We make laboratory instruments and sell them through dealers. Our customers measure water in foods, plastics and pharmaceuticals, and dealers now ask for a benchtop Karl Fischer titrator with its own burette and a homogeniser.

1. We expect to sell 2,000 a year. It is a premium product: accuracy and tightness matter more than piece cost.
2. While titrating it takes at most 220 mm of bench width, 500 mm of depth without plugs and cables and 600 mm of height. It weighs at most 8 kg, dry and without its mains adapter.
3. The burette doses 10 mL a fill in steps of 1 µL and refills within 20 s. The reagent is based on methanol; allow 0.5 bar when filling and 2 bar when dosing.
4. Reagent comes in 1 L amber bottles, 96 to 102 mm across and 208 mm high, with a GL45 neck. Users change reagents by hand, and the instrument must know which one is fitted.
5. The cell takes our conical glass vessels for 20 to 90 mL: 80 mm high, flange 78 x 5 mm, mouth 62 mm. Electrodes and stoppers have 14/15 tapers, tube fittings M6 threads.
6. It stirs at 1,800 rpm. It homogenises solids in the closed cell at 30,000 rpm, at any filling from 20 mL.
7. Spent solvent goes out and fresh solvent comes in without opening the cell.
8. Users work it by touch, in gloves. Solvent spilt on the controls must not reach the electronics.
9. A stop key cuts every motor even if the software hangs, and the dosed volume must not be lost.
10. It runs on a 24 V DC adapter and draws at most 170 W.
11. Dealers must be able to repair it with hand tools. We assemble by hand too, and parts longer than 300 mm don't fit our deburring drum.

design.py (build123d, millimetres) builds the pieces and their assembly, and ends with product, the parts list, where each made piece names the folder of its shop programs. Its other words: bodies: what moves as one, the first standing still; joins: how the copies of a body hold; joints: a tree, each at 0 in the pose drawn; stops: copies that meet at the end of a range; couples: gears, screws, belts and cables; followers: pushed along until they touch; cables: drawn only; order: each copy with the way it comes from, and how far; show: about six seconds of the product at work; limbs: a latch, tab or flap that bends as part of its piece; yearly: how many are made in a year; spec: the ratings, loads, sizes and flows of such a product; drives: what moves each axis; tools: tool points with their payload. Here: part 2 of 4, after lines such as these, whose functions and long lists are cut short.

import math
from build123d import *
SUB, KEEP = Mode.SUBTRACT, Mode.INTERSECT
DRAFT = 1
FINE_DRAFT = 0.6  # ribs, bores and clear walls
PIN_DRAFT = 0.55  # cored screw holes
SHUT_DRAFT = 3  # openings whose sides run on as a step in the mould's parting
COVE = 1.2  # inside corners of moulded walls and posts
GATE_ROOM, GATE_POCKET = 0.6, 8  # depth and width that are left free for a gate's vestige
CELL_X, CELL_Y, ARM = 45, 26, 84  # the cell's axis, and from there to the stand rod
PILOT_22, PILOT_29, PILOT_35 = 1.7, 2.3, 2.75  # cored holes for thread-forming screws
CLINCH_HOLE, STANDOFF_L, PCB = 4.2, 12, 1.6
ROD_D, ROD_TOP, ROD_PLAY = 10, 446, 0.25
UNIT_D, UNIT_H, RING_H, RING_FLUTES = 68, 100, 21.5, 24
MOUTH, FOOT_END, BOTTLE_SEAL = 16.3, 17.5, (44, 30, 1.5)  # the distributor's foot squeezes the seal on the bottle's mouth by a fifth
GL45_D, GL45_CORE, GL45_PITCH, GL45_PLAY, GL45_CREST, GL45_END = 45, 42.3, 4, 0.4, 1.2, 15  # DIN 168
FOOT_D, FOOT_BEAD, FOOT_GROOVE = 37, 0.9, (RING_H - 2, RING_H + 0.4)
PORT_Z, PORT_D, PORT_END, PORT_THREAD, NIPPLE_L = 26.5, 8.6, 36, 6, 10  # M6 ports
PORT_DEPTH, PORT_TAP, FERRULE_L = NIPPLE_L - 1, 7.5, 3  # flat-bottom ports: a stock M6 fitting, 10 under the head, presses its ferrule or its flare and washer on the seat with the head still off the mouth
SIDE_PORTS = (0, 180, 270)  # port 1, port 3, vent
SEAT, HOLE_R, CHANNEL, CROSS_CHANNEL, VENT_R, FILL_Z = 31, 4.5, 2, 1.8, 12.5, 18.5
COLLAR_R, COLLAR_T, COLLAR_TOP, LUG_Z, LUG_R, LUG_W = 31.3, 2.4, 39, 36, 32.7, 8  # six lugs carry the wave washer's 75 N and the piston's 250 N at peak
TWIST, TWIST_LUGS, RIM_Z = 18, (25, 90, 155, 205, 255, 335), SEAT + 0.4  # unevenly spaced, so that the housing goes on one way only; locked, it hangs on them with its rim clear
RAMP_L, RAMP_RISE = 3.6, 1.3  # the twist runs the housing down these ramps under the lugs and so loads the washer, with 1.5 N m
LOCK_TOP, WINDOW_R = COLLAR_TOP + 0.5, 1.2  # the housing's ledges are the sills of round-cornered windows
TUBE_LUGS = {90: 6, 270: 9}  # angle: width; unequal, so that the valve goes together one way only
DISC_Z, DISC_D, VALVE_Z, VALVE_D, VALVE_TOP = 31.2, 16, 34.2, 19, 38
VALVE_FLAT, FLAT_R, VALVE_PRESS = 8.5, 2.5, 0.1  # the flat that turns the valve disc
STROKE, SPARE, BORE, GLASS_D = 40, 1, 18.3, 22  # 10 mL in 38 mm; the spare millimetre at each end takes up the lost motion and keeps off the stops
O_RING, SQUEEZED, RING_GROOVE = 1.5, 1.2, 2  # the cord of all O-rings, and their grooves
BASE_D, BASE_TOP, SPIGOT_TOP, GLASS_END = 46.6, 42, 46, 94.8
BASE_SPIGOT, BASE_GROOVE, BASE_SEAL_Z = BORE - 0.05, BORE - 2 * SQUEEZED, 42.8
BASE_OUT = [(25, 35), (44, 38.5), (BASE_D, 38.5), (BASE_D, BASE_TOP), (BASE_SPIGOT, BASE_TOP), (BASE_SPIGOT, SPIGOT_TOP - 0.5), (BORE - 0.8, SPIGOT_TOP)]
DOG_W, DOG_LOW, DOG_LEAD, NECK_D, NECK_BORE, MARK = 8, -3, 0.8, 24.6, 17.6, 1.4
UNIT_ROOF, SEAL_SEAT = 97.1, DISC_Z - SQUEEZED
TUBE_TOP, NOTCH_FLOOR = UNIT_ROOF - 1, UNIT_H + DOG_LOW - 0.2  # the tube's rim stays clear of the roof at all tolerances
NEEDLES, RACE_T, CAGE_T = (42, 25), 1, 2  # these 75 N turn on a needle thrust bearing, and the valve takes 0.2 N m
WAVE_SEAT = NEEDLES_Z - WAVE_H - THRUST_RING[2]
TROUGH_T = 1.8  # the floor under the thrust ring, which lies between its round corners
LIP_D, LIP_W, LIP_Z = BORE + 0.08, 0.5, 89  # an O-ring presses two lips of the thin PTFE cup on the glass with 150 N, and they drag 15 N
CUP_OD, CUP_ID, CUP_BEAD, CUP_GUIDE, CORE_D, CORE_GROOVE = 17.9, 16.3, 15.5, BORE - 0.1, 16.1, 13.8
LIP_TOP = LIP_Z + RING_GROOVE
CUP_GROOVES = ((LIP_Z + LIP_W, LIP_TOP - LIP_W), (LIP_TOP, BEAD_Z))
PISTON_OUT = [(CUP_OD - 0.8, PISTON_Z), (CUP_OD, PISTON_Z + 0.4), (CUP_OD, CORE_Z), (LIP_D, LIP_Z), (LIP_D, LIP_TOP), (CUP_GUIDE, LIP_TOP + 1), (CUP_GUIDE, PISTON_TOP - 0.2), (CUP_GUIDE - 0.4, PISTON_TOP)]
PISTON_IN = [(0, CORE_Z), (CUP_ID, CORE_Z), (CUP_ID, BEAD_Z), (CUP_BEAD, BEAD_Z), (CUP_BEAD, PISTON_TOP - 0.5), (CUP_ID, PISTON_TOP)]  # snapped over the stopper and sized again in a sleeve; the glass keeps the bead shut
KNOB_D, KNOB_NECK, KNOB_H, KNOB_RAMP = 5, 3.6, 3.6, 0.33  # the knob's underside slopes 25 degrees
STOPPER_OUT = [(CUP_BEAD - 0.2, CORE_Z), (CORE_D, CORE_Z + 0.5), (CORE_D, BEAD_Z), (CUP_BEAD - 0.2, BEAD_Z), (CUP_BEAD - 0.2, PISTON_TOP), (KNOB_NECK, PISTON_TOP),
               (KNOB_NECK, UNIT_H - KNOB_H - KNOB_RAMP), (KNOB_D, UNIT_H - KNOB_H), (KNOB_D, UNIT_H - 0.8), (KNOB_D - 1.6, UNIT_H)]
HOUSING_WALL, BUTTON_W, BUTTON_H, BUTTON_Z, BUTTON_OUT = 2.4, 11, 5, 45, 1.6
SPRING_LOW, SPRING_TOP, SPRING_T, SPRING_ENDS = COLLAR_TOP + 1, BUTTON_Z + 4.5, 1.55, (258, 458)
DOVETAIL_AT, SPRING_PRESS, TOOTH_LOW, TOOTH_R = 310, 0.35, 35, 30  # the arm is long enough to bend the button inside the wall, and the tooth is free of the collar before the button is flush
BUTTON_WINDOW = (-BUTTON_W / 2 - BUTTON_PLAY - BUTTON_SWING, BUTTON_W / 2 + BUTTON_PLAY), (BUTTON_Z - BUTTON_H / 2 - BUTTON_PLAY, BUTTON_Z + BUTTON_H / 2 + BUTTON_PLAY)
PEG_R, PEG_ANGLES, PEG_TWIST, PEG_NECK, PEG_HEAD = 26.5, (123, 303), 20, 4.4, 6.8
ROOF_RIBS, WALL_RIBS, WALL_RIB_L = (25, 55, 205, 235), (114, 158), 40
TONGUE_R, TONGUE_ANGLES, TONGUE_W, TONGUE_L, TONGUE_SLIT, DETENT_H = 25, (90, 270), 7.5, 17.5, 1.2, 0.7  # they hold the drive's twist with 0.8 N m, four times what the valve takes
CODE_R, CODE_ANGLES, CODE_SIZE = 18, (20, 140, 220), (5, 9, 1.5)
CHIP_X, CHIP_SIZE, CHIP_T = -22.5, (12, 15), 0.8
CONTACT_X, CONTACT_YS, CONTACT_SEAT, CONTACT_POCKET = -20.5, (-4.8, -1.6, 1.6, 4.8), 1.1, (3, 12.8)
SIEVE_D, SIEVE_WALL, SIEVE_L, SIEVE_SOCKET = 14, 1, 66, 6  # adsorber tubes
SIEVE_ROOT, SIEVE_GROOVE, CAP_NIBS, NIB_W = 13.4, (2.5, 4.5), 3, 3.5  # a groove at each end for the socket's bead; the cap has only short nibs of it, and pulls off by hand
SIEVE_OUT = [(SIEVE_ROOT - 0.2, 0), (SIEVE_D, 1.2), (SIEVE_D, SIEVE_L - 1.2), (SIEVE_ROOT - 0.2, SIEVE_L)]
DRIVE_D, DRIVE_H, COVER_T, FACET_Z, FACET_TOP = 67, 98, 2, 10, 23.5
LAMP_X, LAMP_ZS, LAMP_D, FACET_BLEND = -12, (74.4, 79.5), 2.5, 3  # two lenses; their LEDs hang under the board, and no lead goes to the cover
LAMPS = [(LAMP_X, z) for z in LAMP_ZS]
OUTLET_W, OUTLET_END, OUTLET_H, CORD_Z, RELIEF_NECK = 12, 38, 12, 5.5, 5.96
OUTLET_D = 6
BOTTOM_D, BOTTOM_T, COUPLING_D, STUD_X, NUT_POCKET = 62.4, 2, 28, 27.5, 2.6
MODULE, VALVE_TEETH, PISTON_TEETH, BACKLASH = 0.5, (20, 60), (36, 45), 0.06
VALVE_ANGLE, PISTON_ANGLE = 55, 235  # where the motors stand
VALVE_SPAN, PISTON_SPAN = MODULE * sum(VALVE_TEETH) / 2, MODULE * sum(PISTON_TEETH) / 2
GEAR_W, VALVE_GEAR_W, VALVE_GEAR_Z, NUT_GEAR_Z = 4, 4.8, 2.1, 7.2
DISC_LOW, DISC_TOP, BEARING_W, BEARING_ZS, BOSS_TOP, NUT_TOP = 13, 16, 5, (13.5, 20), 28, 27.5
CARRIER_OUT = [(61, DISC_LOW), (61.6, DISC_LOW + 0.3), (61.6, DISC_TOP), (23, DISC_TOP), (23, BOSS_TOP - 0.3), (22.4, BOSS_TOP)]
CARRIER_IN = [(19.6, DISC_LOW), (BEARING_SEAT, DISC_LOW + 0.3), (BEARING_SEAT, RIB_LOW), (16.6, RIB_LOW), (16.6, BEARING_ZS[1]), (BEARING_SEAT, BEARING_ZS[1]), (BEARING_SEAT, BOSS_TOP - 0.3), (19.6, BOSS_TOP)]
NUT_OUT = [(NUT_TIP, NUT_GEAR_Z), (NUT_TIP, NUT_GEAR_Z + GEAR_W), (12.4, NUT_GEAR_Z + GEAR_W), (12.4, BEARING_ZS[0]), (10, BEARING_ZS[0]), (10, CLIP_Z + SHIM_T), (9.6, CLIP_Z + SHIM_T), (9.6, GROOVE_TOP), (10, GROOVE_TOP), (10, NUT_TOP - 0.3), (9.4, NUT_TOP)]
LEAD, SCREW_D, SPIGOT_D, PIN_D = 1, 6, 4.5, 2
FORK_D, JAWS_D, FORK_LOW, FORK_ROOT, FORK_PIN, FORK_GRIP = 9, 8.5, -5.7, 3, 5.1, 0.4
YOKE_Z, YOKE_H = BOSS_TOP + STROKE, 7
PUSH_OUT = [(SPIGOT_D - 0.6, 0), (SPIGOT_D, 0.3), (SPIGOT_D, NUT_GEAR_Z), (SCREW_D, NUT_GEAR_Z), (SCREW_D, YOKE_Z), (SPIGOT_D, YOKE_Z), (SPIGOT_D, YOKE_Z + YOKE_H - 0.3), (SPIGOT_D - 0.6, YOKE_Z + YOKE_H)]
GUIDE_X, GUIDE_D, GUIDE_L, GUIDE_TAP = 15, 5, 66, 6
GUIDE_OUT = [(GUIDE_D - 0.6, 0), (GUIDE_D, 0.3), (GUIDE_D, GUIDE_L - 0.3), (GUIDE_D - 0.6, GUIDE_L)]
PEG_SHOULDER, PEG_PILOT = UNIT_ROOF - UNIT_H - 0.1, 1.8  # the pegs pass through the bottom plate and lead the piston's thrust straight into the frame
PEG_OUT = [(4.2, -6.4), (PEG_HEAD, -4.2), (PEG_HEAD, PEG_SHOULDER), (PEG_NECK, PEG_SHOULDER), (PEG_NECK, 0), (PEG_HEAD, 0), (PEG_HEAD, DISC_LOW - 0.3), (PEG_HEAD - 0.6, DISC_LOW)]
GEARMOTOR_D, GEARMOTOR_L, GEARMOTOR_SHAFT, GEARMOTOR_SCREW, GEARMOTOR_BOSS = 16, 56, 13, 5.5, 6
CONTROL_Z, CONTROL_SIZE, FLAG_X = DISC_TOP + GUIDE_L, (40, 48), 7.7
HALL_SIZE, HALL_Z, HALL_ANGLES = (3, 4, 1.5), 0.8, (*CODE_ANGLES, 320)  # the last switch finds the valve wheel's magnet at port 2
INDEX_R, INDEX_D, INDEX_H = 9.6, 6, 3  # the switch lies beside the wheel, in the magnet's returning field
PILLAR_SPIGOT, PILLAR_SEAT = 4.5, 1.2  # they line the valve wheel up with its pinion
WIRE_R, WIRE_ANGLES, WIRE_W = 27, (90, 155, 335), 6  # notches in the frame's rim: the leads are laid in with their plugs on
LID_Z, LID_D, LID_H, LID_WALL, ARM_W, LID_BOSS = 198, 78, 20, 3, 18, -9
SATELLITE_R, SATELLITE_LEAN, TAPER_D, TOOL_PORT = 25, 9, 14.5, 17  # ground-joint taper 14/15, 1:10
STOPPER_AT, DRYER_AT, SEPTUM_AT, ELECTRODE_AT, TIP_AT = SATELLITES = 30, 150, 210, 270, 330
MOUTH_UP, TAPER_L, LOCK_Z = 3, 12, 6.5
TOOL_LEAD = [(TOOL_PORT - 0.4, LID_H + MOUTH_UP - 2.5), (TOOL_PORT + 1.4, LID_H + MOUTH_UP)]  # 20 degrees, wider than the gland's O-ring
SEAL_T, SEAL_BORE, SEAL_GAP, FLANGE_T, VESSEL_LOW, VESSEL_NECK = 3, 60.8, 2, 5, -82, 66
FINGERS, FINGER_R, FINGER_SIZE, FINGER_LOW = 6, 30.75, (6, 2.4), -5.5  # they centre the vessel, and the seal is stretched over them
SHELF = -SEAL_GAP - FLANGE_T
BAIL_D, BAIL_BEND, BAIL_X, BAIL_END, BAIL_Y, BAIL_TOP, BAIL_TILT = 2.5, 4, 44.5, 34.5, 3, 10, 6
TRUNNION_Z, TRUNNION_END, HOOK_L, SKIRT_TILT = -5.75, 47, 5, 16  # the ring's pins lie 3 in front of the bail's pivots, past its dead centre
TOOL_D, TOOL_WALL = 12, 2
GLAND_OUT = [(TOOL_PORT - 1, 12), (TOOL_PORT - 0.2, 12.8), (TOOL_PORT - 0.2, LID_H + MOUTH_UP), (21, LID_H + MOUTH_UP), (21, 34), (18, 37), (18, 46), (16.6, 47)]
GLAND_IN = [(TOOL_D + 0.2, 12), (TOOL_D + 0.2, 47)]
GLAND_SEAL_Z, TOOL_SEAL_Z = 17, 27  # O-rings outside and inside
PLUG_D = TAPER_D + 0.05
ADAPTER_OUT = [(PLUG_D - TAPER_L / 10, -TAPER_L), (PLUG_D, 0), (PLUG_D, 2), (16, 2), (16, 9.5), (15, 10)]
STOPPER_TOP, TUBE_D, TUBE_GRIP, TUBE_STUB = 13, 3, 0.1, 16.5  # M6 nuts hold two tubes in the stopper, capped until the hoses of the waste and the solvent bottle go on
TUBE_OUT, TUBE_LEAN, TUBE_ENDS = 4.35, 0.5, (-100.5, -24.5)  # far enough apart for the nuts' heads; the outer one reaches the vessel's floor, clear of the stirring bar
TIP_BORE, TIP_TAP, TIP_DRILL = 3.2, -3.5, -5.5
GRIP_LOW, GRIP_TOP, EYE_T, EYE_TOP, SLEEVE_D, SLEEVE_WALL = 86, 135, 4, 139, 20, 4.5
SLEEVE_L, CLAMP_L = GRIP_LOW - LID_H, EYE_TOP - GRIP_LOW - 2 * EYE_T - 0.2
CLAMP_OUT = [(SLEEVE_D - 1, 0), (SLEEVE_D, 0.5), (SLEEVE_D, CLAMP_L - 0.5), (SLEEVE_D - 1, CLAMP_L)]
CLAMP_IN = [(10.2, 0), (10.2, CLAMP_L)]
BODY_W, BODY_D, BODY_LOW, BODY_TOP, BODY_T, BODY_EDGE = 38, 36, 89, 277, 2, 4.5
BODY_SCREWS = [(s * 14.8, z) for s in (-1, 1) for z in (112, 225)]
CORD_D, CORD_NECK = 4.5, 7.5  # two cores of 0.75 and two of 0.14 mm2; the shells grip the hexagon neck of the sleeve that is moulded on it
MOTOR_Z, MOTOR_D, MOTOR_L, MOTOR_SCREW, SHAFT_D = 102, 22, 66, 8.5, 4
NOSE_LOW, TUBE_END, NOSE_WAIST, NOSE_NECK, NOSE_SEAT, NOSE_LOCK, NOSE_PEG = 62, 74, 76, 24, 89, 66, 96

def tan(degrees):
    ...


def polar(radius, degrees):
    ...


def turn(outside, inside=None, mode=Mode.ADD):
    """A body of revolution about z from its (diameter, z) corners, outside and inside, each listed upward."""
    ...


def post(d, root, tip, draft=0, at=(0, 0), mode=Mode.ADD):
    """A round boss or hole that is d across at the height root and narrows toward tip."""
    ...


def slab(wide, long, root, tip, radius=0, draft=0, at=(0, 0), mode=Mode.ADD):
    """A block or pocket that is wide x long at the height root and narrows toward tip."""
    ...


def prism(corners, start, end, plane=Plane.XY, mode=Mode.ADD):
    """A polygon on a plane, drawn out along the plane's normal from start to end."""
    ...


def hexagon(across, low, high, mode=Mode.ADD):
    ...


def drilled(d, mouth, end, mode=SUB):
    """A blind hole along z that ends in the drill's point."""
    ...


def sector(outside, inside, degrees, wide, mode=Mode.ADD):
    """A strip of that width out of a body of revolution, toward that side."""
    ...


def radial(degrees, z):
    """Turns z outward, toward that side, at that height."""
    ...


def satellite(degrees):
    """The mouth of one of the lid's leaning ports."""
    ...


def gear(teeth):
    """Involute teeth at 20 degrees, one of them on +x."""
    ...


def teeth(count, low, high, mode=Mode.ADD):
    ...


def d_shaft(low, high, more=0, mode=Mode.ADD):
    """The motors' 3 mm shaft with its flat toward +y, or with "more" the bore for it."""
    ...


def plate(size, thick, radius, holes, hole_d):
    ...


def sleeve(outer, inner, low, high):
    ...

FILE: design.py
# ---------------------------------------------------------------- dosing unit
def gl45_ridge(d, heights, mode):
    """The bottle thread out to d: one turn, starting on +x, at each of these heights."""
    root = GL45_CORE / 2 - 0.2
    flank = GL45_CREST / 2 + (d / 2 - root) * tan(30)
    with BuildPart(mode=Mode.PRIVATE) as one_turn:
        with BuildSketch(Plane.XZ):
            Polygon((root, -flank), (d / 2, -GL45_CREST / 2), (d / 2, GL45_CREST / 2), (root, flank), align=None)
        sweep(path=Helix(GL45_PITCH, GL45_PITCH, root, mode=Mode.PRIVATE), is_frenet=True)
    for z in heights:
        add(Pos(0, 0, z) * one_turn.part, mode=mode)


def moulded_fixing_ring():
    web = RING_H - 2
    with BuildPart() as ring:
        post(UNIT_D, 0, RING_H, FINE_DRAFT)
        chamfer(ring.edges().group_by(Axis.Z)[-1], 0.6)
        with PolarLocations(UNIT_D / 2 + 3.2, RING_FLUTES):
            post(8, 0, RING_H, -DRAFT, mode=SUB)
        turn([(UNIT_D - 5, 0), (UNIT_D - 5.8, web)], [(GL45_D + 6, 0), (GL45_D + 6.6, web)], SUB)
        post(GL45_D + 7, 0, 2, mode=SUB)
        post(GL45_CORE + GL45_PLAY - 0.1, 0, web, PIN_DRAFT, mode=SUB)
        turn([(FOOT_D + 0.2, web), (FOOT_D + 0.2, RING_H - 0.8), (FOOT_D + 1.6, RING_H)], mode=SUB)
    return ring.part


def make_fixing_ring():
    with BuildPart() as ring:
        add(moulded_fixing_ring())
        post(GL45_CORE + GL45_PLAY, 0, GL45_END, mode=SUB)
        gl45_ridge(GL45_D + GL45_PLAY, range(0, GL45_END, GL45_PITCH), SUB)
        post(GL45_D + GL45_PLAY + 0.1, GL45_END, GL45_END + GL45_PITCH, mode=SUB)
    return ring.part


DISC_HOLES = [polar(HOLE_R, angle) for angle in (0, 90, 180, 270)]  # ports 1 to 4
PORTS = [*[radial(angle, PORT_Z) * Pos(0, 0, PORT_END) for angle in SIDE_PORTS], Pos(*DISC_HOLES[1], FILL_Z) * Rot(180, 0, 0)]  # their mouths
PORT_CHANNELS = (PORT_END - HOLE_R, PORT_END - HOLE_R, PORT_END - VENT_R)  # drilled from the mouth of the side ports


def lug_side(angle):
    """The turn that brings +x to a lug's side, and how far off that axis the lug stands."""
    side = 90 * round(angle / 90)
    return Rot(0, 0, side), polar(LUG_R, angle - side)[1]


def twist_lug(y):
    """A lug on the +x side, with a ramp under its leading end."""
    start, end = y - LUG_W / 2, y + LUG_W / 2
    with BuildPart() as lug:
        turn([(2 * LUG_R, LUG_Z), (2 * LUG_R - 0.1, COLLAR_TOP)], [(2 * COLLAR_R - 2, LUG_Z), (2 * COLLAR_R - 2, COLLAR_TOP)])
        prism([(start, LUG_Z), (end - RAMP_L, LUG_Z), (end, LUG_Z + RAMP_RISE), (end - 0.03, COLLAR_TOP), (start + 0.05, COLLAR_TOP)], 0, UNIT_D, Plane.YZ, KEEP)
    return lug.part


def moulded_distributor():
    floor, band = SEAT - 2, FOOT_GROOVE[1]
    with BuildPart() as body:
        turn([(UNIT_D - 0.2, band), (UNIT_D, PORT_Z), (UNIT_D - 0.2, SEAT)], [(UNIT_D - 3.8, band), (UNIT_D - 4.2, floor), (0, floor), (0, SEAT)])
        bead = FOOT_D + 2 * FOOT_BEAD  # catches under the fixing ring's lip
        turn([(FOOT_D - 0.6, FOOT_END), (bead, FOOT_GROOVE[0] - 0.4), (bead, FOOT_GROOVE[0]), (FOOT_D - 0.2, FOOT_GROOVE[0]), (FOOT_D - 0.2, band), (bead + 0.1, band), (bead + 0.4, floor)],
             [(FOOT_D - 3.4, FOOT_END), (FOOT_D - 3.7, floor)])
        for angle in SIDE_PORTS:
            start, boss = VENT_R if angle == 270 else HOLE_R, PORT_END - PORT_DEPTH - 2
            with BuildPart(mode=Mode.PRIVATE) as port:
                with Locations(radial(0, PORT_Z)):
                    post(PORT_D, boss, PORT_END)
                prism([(-PORT_D / 2 - 0.1, PORT_Z), (PORT_D / 2 + 0.1, PORT_Z), (PORT_D / 2 + 0.2, floor + 1), (-PORT_D / 2 - 0.2, floor + 1)], boss, 32.5, Plane.YZ)
                prism([(boss - 1, SEAT), (boss + 0.02, SEAT), (boss + 0.3, band), (boss - 1, band)], -5, 5, Plane.XZ, SUB)
                slab(30.4 - start, 4.2, floor, PORT_Z - 2.2, 1.6, DRAFT, (12.8 + start / 2, 0))
            add(port.part, rotation=(0, 0, angle))
        post(9.4, floor, FILL_Z, DRAFT, DISC_HOLES[1])
        post(4.8, floor, PORT_Z - 3, DRAFT, DISC_HOLES[3])
        post(DISC_D + 1, SEAT, DISC_Z)
        turn([(DISC_D + 3.6, SEAT), (DISC_D + 3.5, VALVE_Z - 0.4)], [(DISC_D + 0.2, SEAT), (DISC_D + 0.2, VALVE_Z - 0.4)])  # seat of the disc
        with Locations(Rot(0, 0, 45)):
            slab(2, 1.8, SEAT, VALVE_Z - 0.4, at=(DISC_D / 2, 0))  # its key
        turn([(BASE_D + 4.2, SEAT), (BASE_D + 3.8, BASE_TOP - 1)], [(BASE_D + 0.3, SEAT), (BASE_D + 0.52, BASE_TOP - 1)])  # guides the cylinder base
        turn([(2 * COLLAR_R, SEAT), (2 * COLLAR_R - 0.2, COLLAR_TOP)], [(2 * (COLLAR_R - COLLAR_T), SEAT), (2 * (COLLAR_R - COLLAR_T) + 0.2, COLLAR_TOP)])
        with PolarLocations(16.6, 6, 30):
            slab(14.6, 1.2, SEAT, SEAT + 2.5)
        for angle in TWIST_LUGS:
            side, y = lug_side(angle)
            add(side * twist_lug(y))
            with Locations(Rot(0, 0, angle - 3), Rot(0, 0, angle + 5)):  # ribs tie the collar behind it to the guide ring
                slab(5, 1.6, SEAT, COLLAR_TOP, draft=FINE_DRAFT, at=(COLLAR_R - COLLAR_T - 1.8, 0))
        slab(4.4, 6, TOOTH_LOW - 0.5, COLLAR_TOP, draft=-FINE_DRAFT, at=(0, -COLLAR_R), mode=SUB)  # for the spring clip's tooth
        for at in DISC_HOLES:
            post(5.2, SEAL_SEAT, DISC_Z, at=at, mode=SUB)
            post(CHANNEL + 0.2, *((SEAT, PORT_Z - 1.1) if abs(at[0]) > 1 else (FILL_Z, SEAT)), FINE_DRAFT, at, SUB)
        post(CHANNEL + 0.2, FILL_Z, PORT_Z + 1.1, FINE_DRAFT, (0, -VENT_R), SUB)
        for port in PORTS:
            with Locations(port):
                post(PORT_THREAD - 0.9, 0, -PORT_DEPTH, PIN_DRAFT, mode=SUB)
    return body.part


def make_distributor():
    with BuildPart() as body:
        add(moulded_distributor())
        for port, channel in zip(PORTS, PORT_CHANNELS):
            with Locations(port):
                drilled(CROSS_CHANNEL, 0, -channel)
        with Locations(*PORTS):
            post(PORT_THREAD, 0, -PORT_TAP, mode=SUB)
    return body.part


BASE_NOTCH, NOTCH_R = 19.4, 1.5  # the lugs' notches reach in to this radius


def flatted_disc(less, low, high, mode=Mode.ADD):
    """The valve disc, or that much less across the pocket for it."""
    with BuildSketch(Plane.XY.offset(low), mode=Mode.PRIVATE) as plan:
        Circle((VALVE_D - less) / 2)
        with Locations((VALVE_FLAT - less / 2 + 2, 0)):
            Rectangle(4, VALVE_D, mode=SUB)
        fillet([corner for corner in plan.vertices() if abs(corner.Y) > 1], FLAT_R)
    extrude(plan.sketch, high - low, dir=(0, 0, 1), mode=mode)


def make_cylinder_base():
    low = BASE_OUT[0][1]
    with BuildPart() as base:
        turn(BASE_OUT)
        add(sleeve(BORE, BASE_GROOVE, BASE_SEAL_Z, BASE_SEAL_Z + RING_GROOVE), mode=SUB)
        post(CHANNEL, low, SPIGOT_TOP, mode=SUB)
        flatted_disc(VALVE_PRESS, low, VALVE_TOP, SUB)
        for angle, wide in TUBE_LUGS.items():
            slab(wide + 0.2, 10, low, BASE_TOP, NOTCH_R, at=polar(BASE_NOTCH + 5, angle), mode=SUB)
    return base.part


def make_piston():
    with BuildPart() as piston:
        turn(PISTON_OUT, PISTON_IN)
        for low, high in CUP_GROOVES:
            add(sleeve(GLASS_D, CUP_OD, low, high), mode=SUB)
    return piston.part


def make_piston_stopper():
    with BuildPart() as stopper:
        turn(STOPPER_OUT)
        add(sleeve(BORE, CORE_GROOVE, LIP_Z, LIP_TOP), mode=SUB)
    return stopper.part


def mark(radius, degrees, outward):
    """A triangle in the unit's top. The neck's and the housing's meet when the drive can go on."""
    with Locations(Rot(0, 0, degrees)):
        prism([(radius + outward * x, y) for x, y in (polar(MARK, 120 * k) for k in range(3))], UNIT_H - 0.3, UNIT_H, mode=SUB)


def make_centring_tube():
    """A trough round its neck holds the thrust ring, the wave washer and the needle bearing. The neck runs greased."""
    lean, roof, under = 2 * (TUBE_TOP - BASE_TOP) * tan(FINE_DRAFT), GLASS_END + 0.2, WAVE_SEAT - TROUGH_T
    trough, notch = NEEDLES[0] + 0.3, DOG_W / 2 + 0.1
    with BuildPart() as tube:
        turn([(BASE_D, BASE_TOP), (BASE_D - lean, TUBE_TOP), (trough + 0.1, TUBE_TOP), (trough, WAVE_SEAT), (NECK_D + 0.2, WAVE_SEAT), (NECK_D, UNIT_H - 0.5), (NECK_D - 1, UNIT_H)],
             [(BASE_D - 3.8, BASE_TOP), (BASE_D - 3.8 - lean, under), (GLASS_D + 1.4, under), (GLASS_D + 0.4, under + 1), (GLASS_D + 0.3, roof),
              (13, roof), (13, NOTCH_FLOOR), (NECK_BORE, NOTCH_FLOOR), (NECK_BORE + 0.1, UNIT_H)])
        ceiling, floor = (tube.edges().filter_by_position(Axis.Z, z - 0.1, z + 0.1).filter_by(GeomType.CIRCLE) for z in (under, WAVE_SEAT))
        fillet([ceiling.sort_by(SortBy.RADIUS)[-1], *floor], TROUGH_T / 2)
        half = [(notch, NOTCH_FLOOR), (notch, UNIT_H - DOG_LEAD), (notch + DOG_LEAD, UNIT_H)]
        prism(half + [(-x, z) for x, z in half[::-1]], -NECK_D, 0, Plane.XZ, SUB)
        post(3, UNIT_H + DOG_LOW - GATE_ROOM, NOTCH_FLOOR, at=(0, (NECK_D + NECK_BORE) / 4), mode=SUB)  # under the gate on the drive's dog
        mark((NECK_D + NECK_BORE) / 4 - 0.6, 270 - PEG_TWIST, 1)
        for angle, wide in TUBE_LUGS.items():
            sector([(BASE_D - 0.2, BASE_TOP - 3), (BASE_D, BASE_TOP)], [(BASE_D - 3.6, BASE_TOP - 3), (BASE_D - 3.8, BASE_TOP)], angle, wide)
    return tube.part


def housing_bore(z):
    return UNIT_D - 2 * HOUSING_WALL - 2 * (z - SEAT) * tan(FINE_DRAFT)


def lug_entry():
    """The recess in the wall on +x by which a lug comes in."""
    with BuildPart() as entry:
        with BuildSketch(Plane.XY.offset(SEAT)) as plan:
            Circle(LUG_R + 0.2)
            Rectangle(UNIT_D, LUG_W + 2.8, align=(Align.MIN, Align.CENTER), mode=KEEP)
            fillet([corner for corner in plan.vertices() if corner.X > 1], 1)
        extrude(amount=LOCK_TOP - SEAT, taper=FINE_DRAFT)
    return entry.part


def lug_window(angle):
    """The room of the window that a lug is twisted into; it begins in the lug's way in."""
    side, y = lug_side(angle)
    with BuildPart() as window:
        with BuildSketch(Plane.YZ.offset(UNIT_D / 4)), Locations((y - 1.2, (LUG_Z + LOCK_TOP) / 2)):
            RectangleRounded(LUG_W + 3.2, LOCK_TOP - LUG_Z, WINDOW_R)
        extrude(amount=UNIT_D)
    return side * window.part


def dovetail(low, high, less=0, mode=Mode.ADD):
    """The groove in the housing's wall that holds the spring clip, or that much less all round the clip's key."""
    wall, less = housing_bore(SEAT) / 2, less + (low - SEAT) * tan(FINE_DRAFT)
    half = [(wall - 1.2, 2.4 - less), (wall - 0.4, 2.4 - less), (wall + 1.1 - less, 3.5 - 1.9 * less)]
    with BuildSketch(Plane.XY.offset(low), mode=Mode.PRIVATE) as section:
        Polygon(*[(x, -y) for x, y in half], *half[::-1], align=None, rotation=DOVETAIL_AT)
    extrude(section.sketch.face().moved(Pos(0, 0, low - section.sketch.face().center().Z)), high - low, dir=(0, 0, 1), taper=FINE_DRAFT, mode=mode)


def detent(z, more=0, mode=Mode.ADD):
    """The noses on the two tongues, flanks at 60 degrees, or with "more" the dents for them."""
    middle, foot, high = TONGUE_L / 2 - 1.5, 1 + more, DETENT_H + more
    for angle in TONGUE_ANGLES:
        with Locations(Rot(0, 0, angle)):
            prism([(middle + s * (foot - h * tan(30)), z + h) for s, h in ((-1, 0), (1, 0), (1, high), (-1, high))], TONGUE_R - 2 - 2 * more, TONGUE_R + 2 + 2 * more, Plane.YZ, mode)


def wall_rib():
    """Runs out down the housing's wall, on +x."""
    low = UNIT_ROOF - WALL_RIB_L
    with BuildPart() as rib:
        slab(5, 1.9, UNIT_ROOF, low, draft=FINE_DRAFT, at=(housing_bore(UNIT_ROOF) / 2 - 0.5, 0))
        prism([(housing_bore(low) / 2 + 0.1, low), (housing_bore(UNIT_ROOF) / 2 - 2.5, UNIT_ROOF), (UNIT_D, UNIT_ROOF), (UNIT_D, low)], -1, 1, Plane.XZ, KEEP)
    return rib.part


def make_unit_housing():
    with BuildPart() as housing:
        post(UNIT_D, RIM_Z, UNIT_H, FINE_DRAFT)
        chamfer(housing.edges().group_by(Axis.Z)[-1], 0.6)
        post(housing_bore(SEAT), SEAT, UNIT_ROOF, FINE_DRAFT, mode=SUB)
        fillet(housing.edges().filter_by_position(Axis.Z, UNIT_ROOF - 0.1, UNIT_ROOF + 0.1), COVE)
        post(NECK_D + 0.3, UNIT_ROOF, UNIT_H, mode=SUB)
        mark(NECK_D / 2 + 2.4, 270, -1)
        wall, inside = housing_bore(UNIT_ROOF) / 2, BASE_D / 2 + 0.4
        with BuildPart() as ribs:
            for angle in ROOF_RIBS:
                with Locations(Rot(0, 0, angle)):
                    slab(wall + 1 - inside, 1.4, UNIT_ROOF, UNIT_ROOF - 3, draft=FINE_DRAFT, at=((wall + 1 + inside) / 2, 0))
            for angle in WALL_RIBS:
                add(wall_rib(), rotation=(0, 0, angle))
        for angle in TWIST_LUGS:
            add(lug_entry(), rotation=(0, 0, angle - TWIST), mode=SUB)
            add(lug_window(angle), mode=SUB)
        dovetail(SEAT, SPRING_TOP + 0.2, mode=SUB)
        (left, right), heights = BUTTON_WINDOW
        slab(right - left, 8, *heights, at=((left + right) / 2, -UNIT_D / 2 + 1), mode=SUB)
        with BuildSketch(Plane.XY.offset(UNIT_ROOF - COVE)):  # keyholes for the drive's pegs
            for angle in PEG_ANGLES:
                SlotArc(Edge.make_circle(PEG_R, start_angle=angle, end_angle=angle + PEG_TWIST), PEG_NECK + 0.3)
                with Locations(polar(PEG_R, angle + PEG_TWIST)):
                    Circle(PEG_HEAD / 2 + 0.25)
        extrude(amount=5, mode=SUB)
        with BuildSketch(Plane.XY.offset(UNIT_ROOF)), PolarLocations(TONGUE_R, 2, TONGUE_ANGLES[0]):  # a slit round each tongue
            with Locations((0, TONGUE_SLIT / 2)):
                RectangleRounded(TONGUE_W + 2 * TONGUE_SLIT, TONGUE_L + TONGUE_SLIT, 0.5)
            Rectangle(TONGUE_W, TONGUE_L, mode=SUB)
        extrude(amount=5, mode=SUB)
        with BuildSketch(Plane.XY.offset(UNIT_ROOF)):  # the round corner keeps clear of the tongues
            with PolarLocations(TONGUE_R, 2, TONGUE_ANGLES[0]):
                Rectangle(TONGUE_W + 2 * TONGUE_SLIT, TONGUE_L + 2 * TONGUE_SLIT)
            Circle(wall, mode=KEEP)
        extrude(amount=-COVE, mode=SUB)
        detent(UNIT_H)
        for angle in CODE_ANGLES:
            with Locations(Rot(0, 0, angle)):
                slab(CODE_SIZE[0] + 0.2, CODE_SIZE[1] + 0.2, UNIT_H - CODE_SIZE[2], UNIT_H, at=(CODE_R, 0), mode=SUB)
        slab(CHIP_SIZE[0] + 0.2, CHIP_SIZE[1] + 0.2, UNIT_H - CHIP_T, UNIT_H, 1, at=(CHIP_X, 0), mode=SUB)
        slab(CHIP_SIZE[0] - 2.4, CHIP_SIZE[1] - 2.4, UNIT_ROOF, UNIT_H, 1, at=(CHIP_X, 0), mode=SUB)
    return housing.part


def spring_face(degrees):
    """The radius of the clip's outer face: its key lies at the wall, and both ends are moulded further out than they sit."""
    end = SPRING_ENDS[degrees > DOVETAIL_AT]
    return housing_bore(SPRING_LOW) / 2 + SPRING_PRESS * (degrees - DOVETAIL_AT) / (end - DOVETAIL_AT)


def make_spring_clip():
    """Its key slides up the housing's dovetail; its tooth cams over the distributor's collar and locks the twist until the button is pressed."""
    button_low, button_top, band = BUTTON_Z - BUTTON_H / 2, BUTTON_Z + BUTTON_H / 2, spring_face(270) - SPRING_T / 2
    start, end = SPRING_ENDS
    outer, inner = ([polar(spring_face(a) - inset, a) for a in (start, (start + DOVETAIL_AT) / 2, DOVETAIL_AT, (DOVETAIL_AT + end) / 2, end)] for inset in (0, SPRING_T))
    with BuildPart() as clip:
        with BuildSketch(Plane.XY.offset(SPRING_LOW)):
            with BuildLine():
                for arc in (outer[:3], outer[2:], inner[:1:-1], inner[2::-1]):
                    ThreePointArc(*arc)
                Line(outer[-1], inner[-1])
                Line(inner[0], outer[0])
            make_face()
        extrude(amount=SPRING_TOP - SPRING_LOW, taper=FINE_DRAFT)
        dovetail(SPRING_LOW, SPRING_TOP, 0.06)
        with BuildPart() as button:
            turn([(UNIT_D + 2 * BUTTON_OUT, button_low), (UNIT_D + 2 * BUTTON_OUT - 0.2, button_top)], [(2 * band, button_low), (2 * band, button_top)])
            slab(BUTTON_W, UNIT_D, button_low, button_top, draft=DRAFT, at=(0, -UNIT_D / 2), mode=KEEP)
        back = TOOTH_R - 2
        slab(4, band - back, SPRING_LOW, button_top, draft=DRAFT, at=(0, -(band + back) / 2))
        with BuildPart() as tooth:
            slab(4, TOOTH_R - back, SPRING_LOW, TOOTH_LOW, draft=FINE_DRAFT, at=(0, -(TOOTH_R + back) / 2))
            prism([(-TOOTH_R, TOOTH_LOW), (1.4 - TOOTH_R, TOOTH_LOW), (-TOOTH_R, TOOTH_LOW + 2)], -3, 3, Plane.YZ, SUB)
    return clip.part


def make_chip_board():
    return plate(CHIP_SIZE, CHIP_T, 1, [], 0)


def make_adsorber_tube():
    with BuildPart() as tube:
        turn(SIEVE_OUT, [(SIEVE_D - 2 * SIEVE_WALL, z) for z in (0, SIEVE_L)])
        for low in (SIEVE_GROOVE[0], SIEVE_L - SIEVE_GROOVE[1]):
            add(sleeve(SIEVE_D + 1, SIEVE_ROOT, low, low + 2), mode=SUB)
    return tube.part


BEAD_LOW, BEAD_TOP = (SIEVE_SOCKET - z for z in SIEVE_GROOVE[::-1])
CAP_H, ELBOW_Z, ELBOW_H, ELBOW_END = 16, 11, 18, 10


def sieve_socket(bead=SIEVE_ROOT):
    """The corners of a socket for an adsorber tube."""
    return [(SIEVE_D + 0.4, 0), (SIEVE_D, BEAD_LOW), (bead, BEAD_LOW + 0.8), (bead, BEAD_TOP - 0.6), (SIEVE_D - 0.1, BEAD_TOP), (SIEVE_D - 0.1, SIEVE_SOCKET - 1), (SIEVE_ROOT - 0.1, SIEVE_SOCKET)]


def make_adsorber_cap():
    with BuildPart() as cap:
        turn([(16.8, 0), (16.2, CAP_H - 1), (14.4, CAP_H)], [*sieve_socket(SIEVE_D - 0.05), (11, SIEVE_SOCKET), (10.6, CAP_H - 2), (2, CAP_H - 2), (2, CAP_H)])
        for k in range(CAP_NIBS):
            sector([(SIEVE_D + 1, BEAD_LOW), (SIEVE_D + 1, BEAD_TOP)], sieve_socket(SIEVE_ROOT + 0.05)[1:5], 360 * k / CAP_NIBS, NIB_W)
    return cap.part


def moulded_adsorber_head():
    """The boss for the vent's nipple reaches in to the middle."""
    with BuildPart() as head:
        turn([(16.4, 0), (16.8, ELBOW_Z), (16.5, ELBOW_H - 1), (14.6, ELBOW_H)], [*sieve_socket(), (12.4, SIEVE_SOCKET), (12, ELBOW_H - 2), (0, ELBOW_H - 2), (0, ELBOW_H)])
        slab(9.4, PORT_D + 0.8, ELBOW_H - 1.5, ELBOW_Z, draft=FINE_DRAFT, at=(ELBOW_END - NIPPLE_L + 4.7, 0))
        with Locations(radial(0, ELBOW_Z)):
            post(PORT_D + 0.7, ELBOW_END - NIPPLE_L + 0.06, 7)
            post(PORT_D + 1.2, 6, ELBOW_END)
            post(PORT_THREAD - 0.9, ELBOW_END, ELBOW_END - NIPPLE_L, PIN_DRAFT, mode=SUB)
    return head.part

def make_adsorber_head():
    with BuildPart() as head:
        add(moulded_adsorber_head())
        with Locations(radial(0, ELBOW_Z)):
            post(PORT_THREAD, ELBOW_END - NIPPLE_L, ELBOW_END, mode=SUB)
    return head.part


# ---------------------------------------------------------------- dosing drive
def cover_body(inset=0):
    """Round below, with two flanks that lean in toward the top."""
    lean = (DRIVE_D / 2 - FACET_TOP) / (DRIVE_H - FACET_Z)
    with BuildPart() as body:
        post(DRIVE_D - 2 * inset, 0, DRIVE_H - inset, DRAFT)
        foot, top = FACET_TOP + lean * DRIVE_H - inset, FACET_TOP - inset
        prism([(-foot, 0), (foot, 0), (top, DRIVE_H), (-top, DRIVE_H)], -40, 40, Plane.XZ, KEEP)
        if not inset:
            fillet(body.edges().filter_by(GeomType.ELLIPSE), FACET_BLEND)
            fillet(body.edges().group_by(Axis.Z)[-1], 1.2)
        if inset == COVER_T:
            fillet(body.edges().group_by(Axis.Z)[-1], COVER_T / 2)
        slab(OUTLET_W - 2 * inset, 2 * (OUTLET_END - 32 - inset), 0, OUTLET_H - inset, draft=DRAFT, at=(0, 32))
    return body.part


def outlet_slot(start, end, mode):
    """The cover comes down over the strain relief's neck with this slot, which widens toward its mouth."""
    x, z = polar(OUTLET_D / 2, SHUT_DRAFT)
    mouth = x + (CORD_Z + z) * tan(SHUT_DRAFT)
    with BuildSketch(Plane.XZ.offset(-start), mode=Mode.PRIVATE) as slot:
        Polygon((-mouth, 0), (mouth, 0), (x, CORD_Z + z), (-x, CORD_Z + z), align=None)
        with Locations((0, CORD_Z)):
            Circle(OUTLET_D / 2)
    extrude(slot.sketch, end - start, dir=(0, 1, 0), mode=mode)


COVER_TAP, COVER_BORE = 10, 11.5


def moulded_drive_cover():
    with BuildPart() as bosses:
        for s in (-1, 1):
            slab(12, 4.6, DISC_TOP, 75, 2.2, -0.5, (s * (STUD_X + 3.5), 0))
        add(cover_body(COVER_T / 2), mode=KEEP)
    with BuildPart() as cover:
        add(cover_body())
        add(cover_body(COVER_T), mode=SUB)
        add(bosses.part)
        outlet_slot(OUTLET_END - 4, OUTLET_END + 2, SUB)
        for x, z in LAMPS:
            with Locations(Pos(x, 0, 0) * radial(270, z)):
                post(LAMP_D, 22, 36, mode=SUB)
    return cover.part


def make_drive_cover():
    with BuildPart() as cover:
        add(moulded_drive_cover())
        with Locations((-STUD_X, 0), (STUD_X, 0)):
            post(2.5, DISC_TOP, DISC_TOP + COVER_TAP, mode=SUB)
            drilled(2.05, DISC_TOP, DISC_TOP + COVER_BORE)
    return cover.part


def make_bottom_plate():
    with BuildPart() as bottom:
        for s in (-1, 1):
            post(10, 0, NUT_POCKET + 2, DRAFT, (s * STUD_X, 0))
        post(BOTTOM_D, 0, DISC_LOW, DRAFT, mode=KEEP)
        post(BOTTOM_D, 0, BOTTOM_T, DRAFT)
        slab(BOTTOM_D, 4, 0, BOTTOM_T, at=(0, GATE_ROOM - BOTTOM_D / 2 - 2), mode=SUB)  # a flat for the gate
        slab(OUTLET_D, 10, 0, BOTTOM_T, at=(0, OUTLET_END - 5.2))  # closes the cable outlet
        with BuildPart() as cradle:  # the strain relief lies here until the cover comes down on it
            slab(5.6, 1.8, BOTTOM_T, BOTTOM_T + 1.6, draft=DRAFT, at=(0, OUTLET_END - 1.1))
            with Locations(radial(90, CORD_Z)):
                post(RELIEF_NECK, 0, OUTLET_END, mode=SUB)
        slab(4.4, 14, BOTTOM_T, 4, 1, at=(CONTACT_X, 0))
        for s in (-1, 1):
            post(6.2, NUT_POCKET, DISC_LOW, DRAFT, (s * STUD_X, 0))
            slab(12, 7, 0, NUT_POCKET, 3.4, at=(s * (STUD_X + 2.5), 0), mode=SUB)
            post(PILLAR_SPIGOT - 0.1, DISC_LOW, DISC_LOW + 1, DRAFT, (s * STUD_X, 0))
            post(2.95, DISC_LOW + 1, 0, FINE_DRAFT, (s * STUD_X, 0), SUB)
        post(COUPLING_D, 0, BOTTOM_T, mode=SUB)
        post(GATE_POCKET, BOTTOM_T - GATE_ROOM, BOTTOM_T, at=polar(VALVE_SPAN, VALVE_ANGLE), mode=SUB)  # under the valve pinion's gate
        for angle in PEG_ANGLES:
            post(PEG_HEAD + 0.3, 0, BOTTOM_T, at=polar(PEG_R, angle), mode=SUB)
        slab(*CONTACT_POCKET, 0, CONTACT_SEAT, 1.4, at=(CONTACT_X, 0), mode=SUB)
        for y in CONTACT_YS:
            post(2.1, 0, 4, at=(CONTACT_X, y), mode=SUB)
        for angle in HALL_ANGLES:
            with Locations(Rot(0, 0, angle)):
                slab(HALL_SIZE[0] + 0.2, HALL_SIZE[1] + 0.2, HALL_Z, BOTTOM_T, at=(CODE_R, 0), mode=SUB)
        detent(0, 0.1, SUB)
    return bottom.part


def make_locking_peg():
    with BuildPart() as peg:
        turn(PEG_OUT)
        drilled(PILOT_29, DISC_LOW, PEG_PILOT)
    return peg.part


def make_valve_wheel():
    top = VALVE_GEAR_Z + VALVE_GEAR_W
    with BuildPart() as wheel:
        with Locations(Rot(0, 0, VALVE_ANGLE)):
            add(extrude(Pos(0, 0, VALVE_GEAR_Z) * gear(VALVE_TEETH[1]), VALVE_GEAR_W, dir=(0, 0, 1), mode=Mode.PRIVATE))
        post(COUPLING_D - 0.25, 0.2, VALVE_GEAR_Z)
        post(14, top, NUT_GEAR_Z - 0.2)
        turn([(24, 2.4), (24.2, top)], [(14.2, 2.4), (14, top)], SUB)
        post(INDEX_D + 2.4, 2.4, top, DRAFT, polar(INDEX_R, HALL_ANGLES[-1]))
        post(INDEX_D - 0.1, 2.4, NUT_GEAR_Z, at=polar(INDEX_R, HALL_ANGLES[-1]), mode=SUB)
        post(FORK_D + 1, 0, NUT_GEAR_Z, -FINE_DRAFT, mode=SUB)
        with BuildPart() as dog:
            turn([(NECK_D - 0.5, DOG_LOW), (NECK_D - 0.4, 0.2)], [(NECK_BORE + 0.4, DOG_LOW), (NECK_BORE + 0.3, 0.2)])
            half = [(DOG_W / 2 - DOG_LEAD, DOG_LOW), (DOG_W / 2, DOG_LOW + DOG_LEAD), (DOG_W / 2, 1)]
            prism(half + [(-x, z) for x, z in half[::-1]], -NECK_D, 0, Plane.XZ, KEEP)
    return wheel.part


def make_valve_pinion():
    with BuildPart() as pinion:
        teeth(VALVE_TEETH[0], VALVE_GEAR_Z + 0.2, VALVE_GEAR_Z + VALVE_GEAR_W + 0.3)
        post(6.6, VALVE_GEAR_Z + VALVE_GEAR_W + 0.3, DISC_LOW - 0.3, DRAFT)
        d_shaft(0, DISC_LOW, -0.03, SUB)
    return pinion.part


def make_piston_pinion():
    with BuildPart() as pinion:
        teeth(PISTON_TEETH[0], NUT_GEAR_Z, NUT_GEAR_Z + GEAR_W - 0.2)
        post(7, NUT_GEAR_Z, BOTTOM_T + 0.6, DRAFT)
        turn([(13.6, 9), (13.7, 11)], [(7.1, 9), (7, 11)], SUB)
        d_shaft(0, 12, -0.06, SUB)
    return pinion.part


def make_spindle_nut():
    with BuildPart() as nut:
        teeth(PISTON_TEETH[1], NUT_GEAR_Z, NUT_GEAR_Z + GEAR_W)
        turn(NUT_OUT[2:])
        post(SCREW_D, 0, NUT_TOP, mode=SUB)
    return nut.part


MOTOR_SEATS = [Rot(0, 0, angle) * Pos(span, 0, 0) * Rot(0, 0, 90) for angle, span in ((VALVE_ANGLE, VALVE_SPAN), (PISTON_ANGLE, PISTON_SPAN))]
CARRIER_HOLES = [((s * x, 0), 2.7) for s in (-1, 1) for x in (GUIDE_X, STUD_X)] + [(polar(PEG_R, angle), 3.1) for angle in PEG_ANGLES]
CARRIER_HOLES += [(tuple((seat * Pos(x, 0)).position)[:2], d) for seat in MOTOR_SEATS for x, d in ((0, GEARMOTOR_BOSS), (-GEARMOTOR_SCREW, 2.2), (GEARMOTOR_SCREW, 2.2))]


def make_drive_frame():
    with BuildPart() as frame:
        turn(CARRIER_OUT, CARRIER_IN)
        for at, d in CARRIER_HOLES:
            post(d, DISC_LOW, DISC_TOP, at=at, mode=SUB)
        for s in (-1, 1):
            post(PILLAR_SPIGOT, DISC_LOW, DISC_LOW + PILLAR_SEAT, at=(s * STUD_X, 0), mode=SUB)
        with BuildSketch(Plane.XY.offset(DISC_LOW)):
            for angle in WIRE_ANGLES:
                with Locations(polar(WIRE_R + WIRE_W, angle)):
                    SlotCenterToCenter(2 * WIRE_W, WIRE_W, angle)
        extrude(amount=DISC_TOP - DISC_LOW, mode=SUB)
    return frame.part


PUSH_PINS = ((0, FORK_PIN), (90, YOKE_Z + YOKE_H / 2))  # direction, height


def make_push_rod():
    with BuildPart() as rod:
        turn(PUSH_OUT)
        for angle, z in PUSH_PINS:
            with Locations(radial(angle, z)):
                post(PIN_D, -5, 5, mode=SUB)
    return rod.part


def make_fork():
    """Two jaws that spring over the knob of the piston's stopper: on with 13 N, off with 55 N, twice the pull of filling."""
    jaw, wide, slope = KNOB_D / 2 - FORK_GRIP, KNOB_D / 2 + 0.1, 2 * KNOB_RAMP / (KNOB_D - KNOB_NECK)
    with BuildPart() as fork:
        turn([(JAWS_D - 1, FORK_LOW), (JAWS_D, FORK_LOW + 0.8), (JAWS_D, FORK_ROOT), (FORK_D, FORK_ROOT + 0.5), (FORK_D, NUT_GEAR_Z)])
        half = [(KNOB_D / 2, FORK_LOW), (jaw, -KNOB_H - 0.5), (jaw, -KNOB_H - FORK_GRIP * slope), (wide, -KNOB_H + 0.1 * slope), (wide, FORK_ROOT - 0.5), (wide - 0.5, FORK_ROOT)]
        prism(half + [(-y, z) for y, z in half[::-1]], -5, 5, Plane.YZ, SUB)
        post(SPIGOT_D + 0.05, 0, NUT_GEAR_Z, mode=SUB)
        with Locations(radial(*PUSH_PINS[0])):
            post(PIN_D - 0.06, -5, 5, mode=SUB)
    return fork.part


def moulded_yoke():
    """Keeps the push rod from turning, and carries the flag for the light barrier."""
    with BuildPart() as yoke:
        slab(2 * GUIDE_X, 3.4, 0, 4.5, draft=DRAFT)
        post(9, 0, YOKE_H, DRAFT)
        slab(3.4, 1.4, 4.5, 12, draft=FINE_DRAFT, at=(FLAG_X, 0))
        for s in (-1, 1):
            post(8.4, 0, YOKE_H, DRAFT, (s * GUIDE_X, 0))
            post(GUIDE_D + 0.2, 0, YOKE_H, at=(s * GUIDE_X, 0), mode=SUB)
        post(SPIGOT_D + 0.05, 0, YOKE_H, mode=SUB)
    return yoke.part


def make_yoke():
    with BuildPart() as yoke:
        add(moulded_yoke())
        with Locations(radial(90, YOKE_H / 2)):
            post(PIN_D - 0.05, -5, 5, mode=SUB)
    return yoke.part


def make_guide_rod():
    with BuildPart() as rod:
        turn(GUIDE_OUT)
        for end, way in ((0, 1), (GUIDE_L, -1)):
            post(2.5, end, end + way * GUIDE_TAP, mode=SUB)
            drilled(2.05, end, end + way * (GUIDE_TAP + 1.5))
    return rod.part


CONTROL_HOLES = [(-GUIDE_X, 0), (GUIDE_X, 0)]


def make_drive_board():
    return plate(CONTROL_SIZE, PCB, 8, CONTROL_HOLES, 2.7)


# ---------------------------------------------------------------- titration cell
LOCK_NUT, LOCK_END, LOCK_SLOT = 6.7, 13.4, (7.1, 3.3)  # the lift's thumb screw turns in a nut, which a wall backs
LOCK, SLOT_Y, SLOT_LOW = Pos(0, ARM) * radial(90, LOCK_Z), ARM + LOCK_NUT + 1.55, LOCK_Z - 4.1
PORT_TAPER, PORT_CORE = [(TAPER_D - 1.3, -13), (TAPER_D, 0)], 11.4
BAIL_EYES = [Pos(0, BAIL_Y) * radial(angle, BAIL_TOP) for angle in (0, 180)]
BAIL_PIVOT = BAIL_END + 0.3
HANGER_L = math.sqrt((BAIL_TOP - TRUNNION_Z) ** 2 + BAIL_Y**2 - BAIL_BEND**2)  # from the pivot to the crook round the pin
HANGER_LEAN = math.degrees(math.atan(BAIL_Y / (BAIL_TOP - TRUNNION_Z)) + math.atan(BAIL_BEND / HANGER_L))


def behind_hanger(z):
    """Where the back of the shut bail's hanger lies at that height."""
    return BAIL_Y - (BAIL_TOP - z) * tan(HANGER_LEAN) + BAIL_D / 2 / math.cos(math.radians(HANGER_LEAN))


def finger(roof):
    """A rib on +x from the lid's roof and wall, which runs on down into the vessel's mouth."""
    inner, wall = FINGER_R - FINGER_SIZE[0], LID_D / 2 - 1
    with BuildPart() as rib:
        slab(wall - inner, FINGER_SIZE[1], roof, FINGER_LOW, draft=FINE_DRAFT, at=((wall + inner) / 2, 0))
        prism([(wall, 0), (FINGER_R, 0), (FINGER_R - 0.05, FINGER_LOW + 1.5), (FINGER_R - 1.2, FINGER_LOW), (wall, FINGER_LOW)], -2, 2, Plane.XZ, SUB)
    return rib.part


def arm_pocket(roof):
    """The hollow under the lid's arm, between the lid's wall and the wall round the rod."""
    with BuildPart() as pocket:
        slab(ARM_W - 6, ARM - 40, 0, roof, draft=DRAFT, at=(0, (ARM + 32) / 2))
        post(LID_D - 0.6, 0, roof, -DRAFT, mode=SUB)
        post(ARM_W, 0, roof, -FINE_DRAFT, (0, ARM), SUB)
    return pocket.part


def moulded_cell_lid():
    roof = LID_H - LID_WALL
    with BuildPart() as lid:
        post(LID_D, 0, LID_H, DRAFT)
        fillet(lid.edges().group_by(Axis.Z)[-1], 2)
        slab(ARM_W - 1, ARM - 32, 0, LID_H, draft=DRAFT, at=(0, (ARM + 32) / 2))
        post(ARM_W, 0, LID_H, DRAFT, (0, ARM))
        post(ARM_W, 0, LID_BOSS, DRAFT, (0, ARM))
        post(LID_D - 2 * LID_WALL, 0, roof, DRAFT, mode=SUB)
        add(arm_pocket(roof), mode=SUB)
        post(TOOL_PORT + 5, roof, 12, DRAFT)
        post(TOOL_PORT + 5, LID_H, LID_H + MOUTH_UP, DRAFT)
        for angle in SATELLITES:
            post(18.4, roof, 12, DRAFT, polar(SATELLITE_R - 0.9, angle))
            post(19, LID_H, LID_H + MOUTH_UP + 2, DRAFT, polar(SATELLITE_R + 0.3, angle))
            with Locations(satellite(angle)):
                post(22, 0, 5, mode=SUB)
        for s in (-1, 1):
            slab(5, 4.4, roof, BAIL_TOP - 3, 1, DRAFT, (s * (BAIL_END + 0.5), BAIL_Y))
            prism([(behind_hanger(0), 0), (BAIL_Y + 2, 0), (BAIL_Y + 1.9, 3), (behind_hanger(3), 3)], *sorted((s * (LID_D / 2 - 1), s * (BAIL_X + 1.2))), Plane.YZ)  # the bail's stop
        with PolarLocations(0, FINGERS):
            add(finger(roof))
        slab(LOCK_SLOT[0] + 5.4, LOCK_END - 4, 0, LID_H, 1.5, FINE_DRAFT, (0, ARM + LOCK_END / 2 + 2))
        slab(*LOCK_SLOT, SLOT_LOW, LID_H, draft=-FINE_DRAFT, at=(0, SLOT_Y), mode=SUB)
        post(ROD_D, LID_BOSS, LID_H, PIN_DRAFT, (0, ARM), SUB)
        turn([(TOOL_PORT - 0.2, 10), *TOOL_LEAD], mode=SUB)
        for angle in SATELLITES:
            post(PORT_CORE, 10, LID_H + 2 * MOUTH_UP, PIN_DRAFT, polar(SATELLITE_R - 0.5, angle), SUB)
    return lid.part


def make_cell_lid():
    with BuildPart() as lid:
        add(moulded_cell_lid())
        post(ROD_D + ROD_PLAY, LID_BOSS, LID_H, at=(0, ARM), mode=SUB)
        post(TOOL_PORT, 10, LID_H + MOUTH_UP, mode=SUB)
        with Locations(*map(satellite, SATELLITES)):
            turn(PORT_TAPER, mode=SUB)
        with Locations(LOCK):
            post(4.3, 0, LOCK_END, mode=SUB)
        with Locations(*BAIL_EYES):
            drilled(BAIL_D + 0.1, LID_D / 2, BAIL_END)
    return lid.part


def make_cell_seal():
    return sleeve(LID_D, SEAL_BORE, 0, SEAL_T)


def make_vessel_ring():
    """Cradles the vessel's flange; the bail's hooks enclose its two pins."""
    low, top, pin = SHELF - 2, -SEAL_GAP - 0.8, 2 * BAIL_BEND - BAIL_D
    with BuildPart() as skirt:
        turn([(LID_D + 2.4, -26), (LID_D + 4.1, low)], [(LID_D - 1.4, -26), (LID_D - 2, low)])
        with Locations(Location((0, 7, low + 0.8), (SKIRT_TILT, 0, 0))):
            slab(100, 120, 0, -30, mode=SUB)
        prism([(2, -30), (1.6, 0), (50, 0), (50, -30)], -50, 50, Plane.YZ, SUB)
    with BuildPart() as ring:
        turn([(LID_D + 4.1, low), (LID_D + 4.2, TRUNNION_Z), (LID_D + 4.1, top)], [(VESSEL_NECK + 1, low), (VESSEL_NECK + 1, SHELF), (LID_D + 0.6, SHELF), (LID_D + 0.8, top)])
        add(skirt.part)
        with BuildPart() as pins:
            with Locations(radial(0, TRUNNION_Z), radial(180, TRUNNION_Z)):
                post(pin, LID_D / 2 + 1, TRUNNION_END)
            slab(100, 10, TRUNNION_Z + 1.5, 0, mode=SUB)
    return ring.part


def make_bail():
    """On each side a pivot, a hanger, a crook round the ring's pin and a hairpin; the bow between them is the handle."""
    def bent(x, centre, *angles):
        return [Vector(x, *(c + d for c, d in zip(centre, polar(BAIL_BEND, angle)))) for angle in angles]

    forward, knuckle = Vector(0, *polar(1, 180 + BAIL_TILT)), (HOOK_L, TRUNNION_Z - 2 * BAIL_BEND)
    with BuildPart() as bail:
        with BuildLine() as path:
            for x in (-BAIL_X, BAIL_X):
                crook, hairpin = bent(x, (0, TRUNNION_Z), 180 - HANGER_LEAN, 210, 270), bent(x, knuckle, 90, 0, BAIL_TILT - 90)
                FilletPolyline((math.copysign(BAIL_PIVOT, x), BAIL_Y, BAIL_TOP), (x, BAIL_Y, BAIL_TOP), crook[0], radius=BAIL_BEND)
                ThreePointArc(*crook)
                Line(crook[-1], hairpin[0])
                ThreePointArc(*hairpin)
                end = Line(hairpin[-1], hairpin[-1] + forward * HOOK_L) @ 1
            ThreePointArc(end, end + forward * BAIL_X - Vector(BAIL_X, 0, 0), end - Vector(2 * BAIL_X, 0, 0))
        with BuildSketch(Plane(path.wire() @ 0, z_dir=path.wire() % 0)):
            Circle(BAIL_D / 2)
        sweep(path=path.wire())
    return bail.part


CONE = [(PLUG_D - TAPER_L / 10, -TAPER_L), (PLUG_D, 0)]  # ground-joint taper 14/15


TUBE_PORTS = [Pos(s * TUBE_OUT, 0) * Rot(0, -s * TUBE_LEAN, 0) for s in (1, -1)]
CELL_STOPPER_OUT = [*CONE, (PLUG_D, 3), (18, 3), (18, STOPPER_TOP - 0.5), (17, STOPPER_TOP)]


def make_cell_stopper():
    with BuildPart() as stopper:
        turn(CELL_STOPPER_OUT)
        with Locations(*TUBE_PORTS):
            post(TUBE_D + 0.1, -TAPER_L - 1, STOPPER_TOP + 1, mode=SUB)
            post(PORT_THREAD - 1, STOPPER_TOP - PORT_DEPTH, STOPPER_TOP + 1, mode=SUB)
            post(PORT_THREAD, STOPPER_TOP - PORT_TAP, STOPPER_TOP + 1, mode=SUB)
    return stopper.part


DRYER_SEAT = 13


def make_dryer_foot():
    top = DRYER_SEAT + SIEVE_SOCKET
    with BuildPart() as foot:
        turn([*CONE, (PLUG_D + 0.5, 5), (17, 9), (16.6, top)], [(3, -TAPER_L), (3, 2 - TAPER_L), (9.6, 2 - TAPER_L), (10.6, 5), (11, DRYER_SEAT), *[(d, top - z) for d, z in sieve_socket()[::-1]]])
    return foot.part


def make_tool_gland():
    with BuildPart() as gland:
        turn(GLAND_OUT, GLAND_IN)
        add(sleeve(TOOL_PORT, TOOL_PORT - 2 * SQUEEZED, GLAND_SEAL_Z, GLAND_SEAL_Z + RING_GROOVE), mode=SUB)
        post(TOOL_D + 2 * SQUEEZED, TOOL_SEAL_Z, TOOL_SEAL_Z + RING_GROOVE, mode=SUB)
    return gland.part


def make_tip_adapter():
    with BuildPart() as adapter:
        turn(ADAPTER_OUT)
        post(TIP_BORE, -TAPER_L, 10, mode=SUB)
        post(PORT_THREAD, TIP_TAP, 10, mode=SUB)
        drilled(PORT_THREAD - 1, 10, TIP_DRILL)
    return adapter.part


def make_spacer_sleeve():
    return sleeve(SLEEVE_D, SLEEVE_D - 2 * SLEEVE_WALL, 0, SLEEVE_L)


def make_clamp_bush():
    with BuildPart() as bush:
        turn(CLAMP_OUT, CLAMP_IN)
        with Locations(radial(0, CLAMP_L / 2)):
            post(4, 0, 11, mode=SUB)
    return bush.part


ARM_END = ARM - SLEEVE_D / 2 - 0.5


def make_homogeniser_holder():
    with BuildPart() as holder:
        slab(BODY_W + 7, BODY_D + 7, GRIP_LOW, GRIP_TOP, 8, FINE_DRAFT)
        slab(14, ARM_END - 19, GRIP_LOW, EYE_TOP, 1.5, FINE_DRAFT, (0, (ARM_END + 19) / 2))
        for low in (GRIP_LOW, EYE_TOP - EYE_T):
            post(SLEEVE_D, low, low + EYE_T, DRAFT, (0, ARM))
            slab(11, 9, low, low + EYE_T, draft=DRAFT, at=(0, ARM_END))
        slab(BODY_W + 0.3, BODY_D + 0.3, BODY_LOW, EYE_TOP, 4.5, -FINE_DRAFT, mode=SUB)
        post(29, GRIP_LOW, BODY_LOW, mode=SUB)
        slab(23, 20, GRIP_LOW, EYE_TOP, draft=-FINE_DRAFT, at=(0, -18), mode=SUB)
        slab(9, ARM_END - 25, GRIP_LOW, EYE_TOP - 3, 1, FINE_DRAFT, (0, (ARM_END + 20) / 2), SUB)
        post(ROD_D + ROD_PLAY, GRIP_LOW, EYE_TOP, at=(0, ARM), mode=SUB)
    return holder.part


# ---------------------------------------------------------------- homogeniser
def shell_body(side, inset=0):
    """One half of the handle, toward +z or -z."""
    with BuildPart() as body:
        slab(BODY_W - 2 * inset, BODY_TOP - BODY_LOW - 2 * inset, 0, side * (BODY_D / 2 - inset), BODY_EDGE + 1 - inset, DRAFT, (0, (BODY_TOP + BODY_LOW) / 2))
        fillet(body.edges().group_by(Axis.Z)[-1 if side > 0 else 0], BODY_EDGE - inset)
    return body.part


def half_shell(side):
    """The wall, the cradles of the motor and the bosses that both halves have."""
    with BuildPart() as inner:
        for y in (MOTOR_Z + 22, MOTOR_Z + 54):
            slab(BODY_W, 1.2, 0, side * BODY_D / 2, draft=-0.5, at=(0, y))
        with Locations(Rot(-90, 0, 0)):
            post(MOTOR_D, MOTOR_Z, MOTOR_Z + MOTOR_L, mode=SUB)
        for at in BODY_SCREWS:
            post(4.8 if side > 0 else 7, 0, side * BODY_D / 2, -FINE_DRAFT, at)
        add(shell_body(side, BODY_T / 2), mode=KEEP)
    with BuildPart() as shell:
        add(shell_body(side))
        add(shell_body(side, BODY_T), mode=SUB)
        add(inner.part)
        with Locations(Rot(-90, 0, 0)):
            post(NOSE_NECK, BODY_LOW - 1, BODY_LOW + 5, mode=SUB)
            hexagon(CORD_NECK, BODY_TOP - 4, BODY_TOP + 1, SUB)
    return shell.part
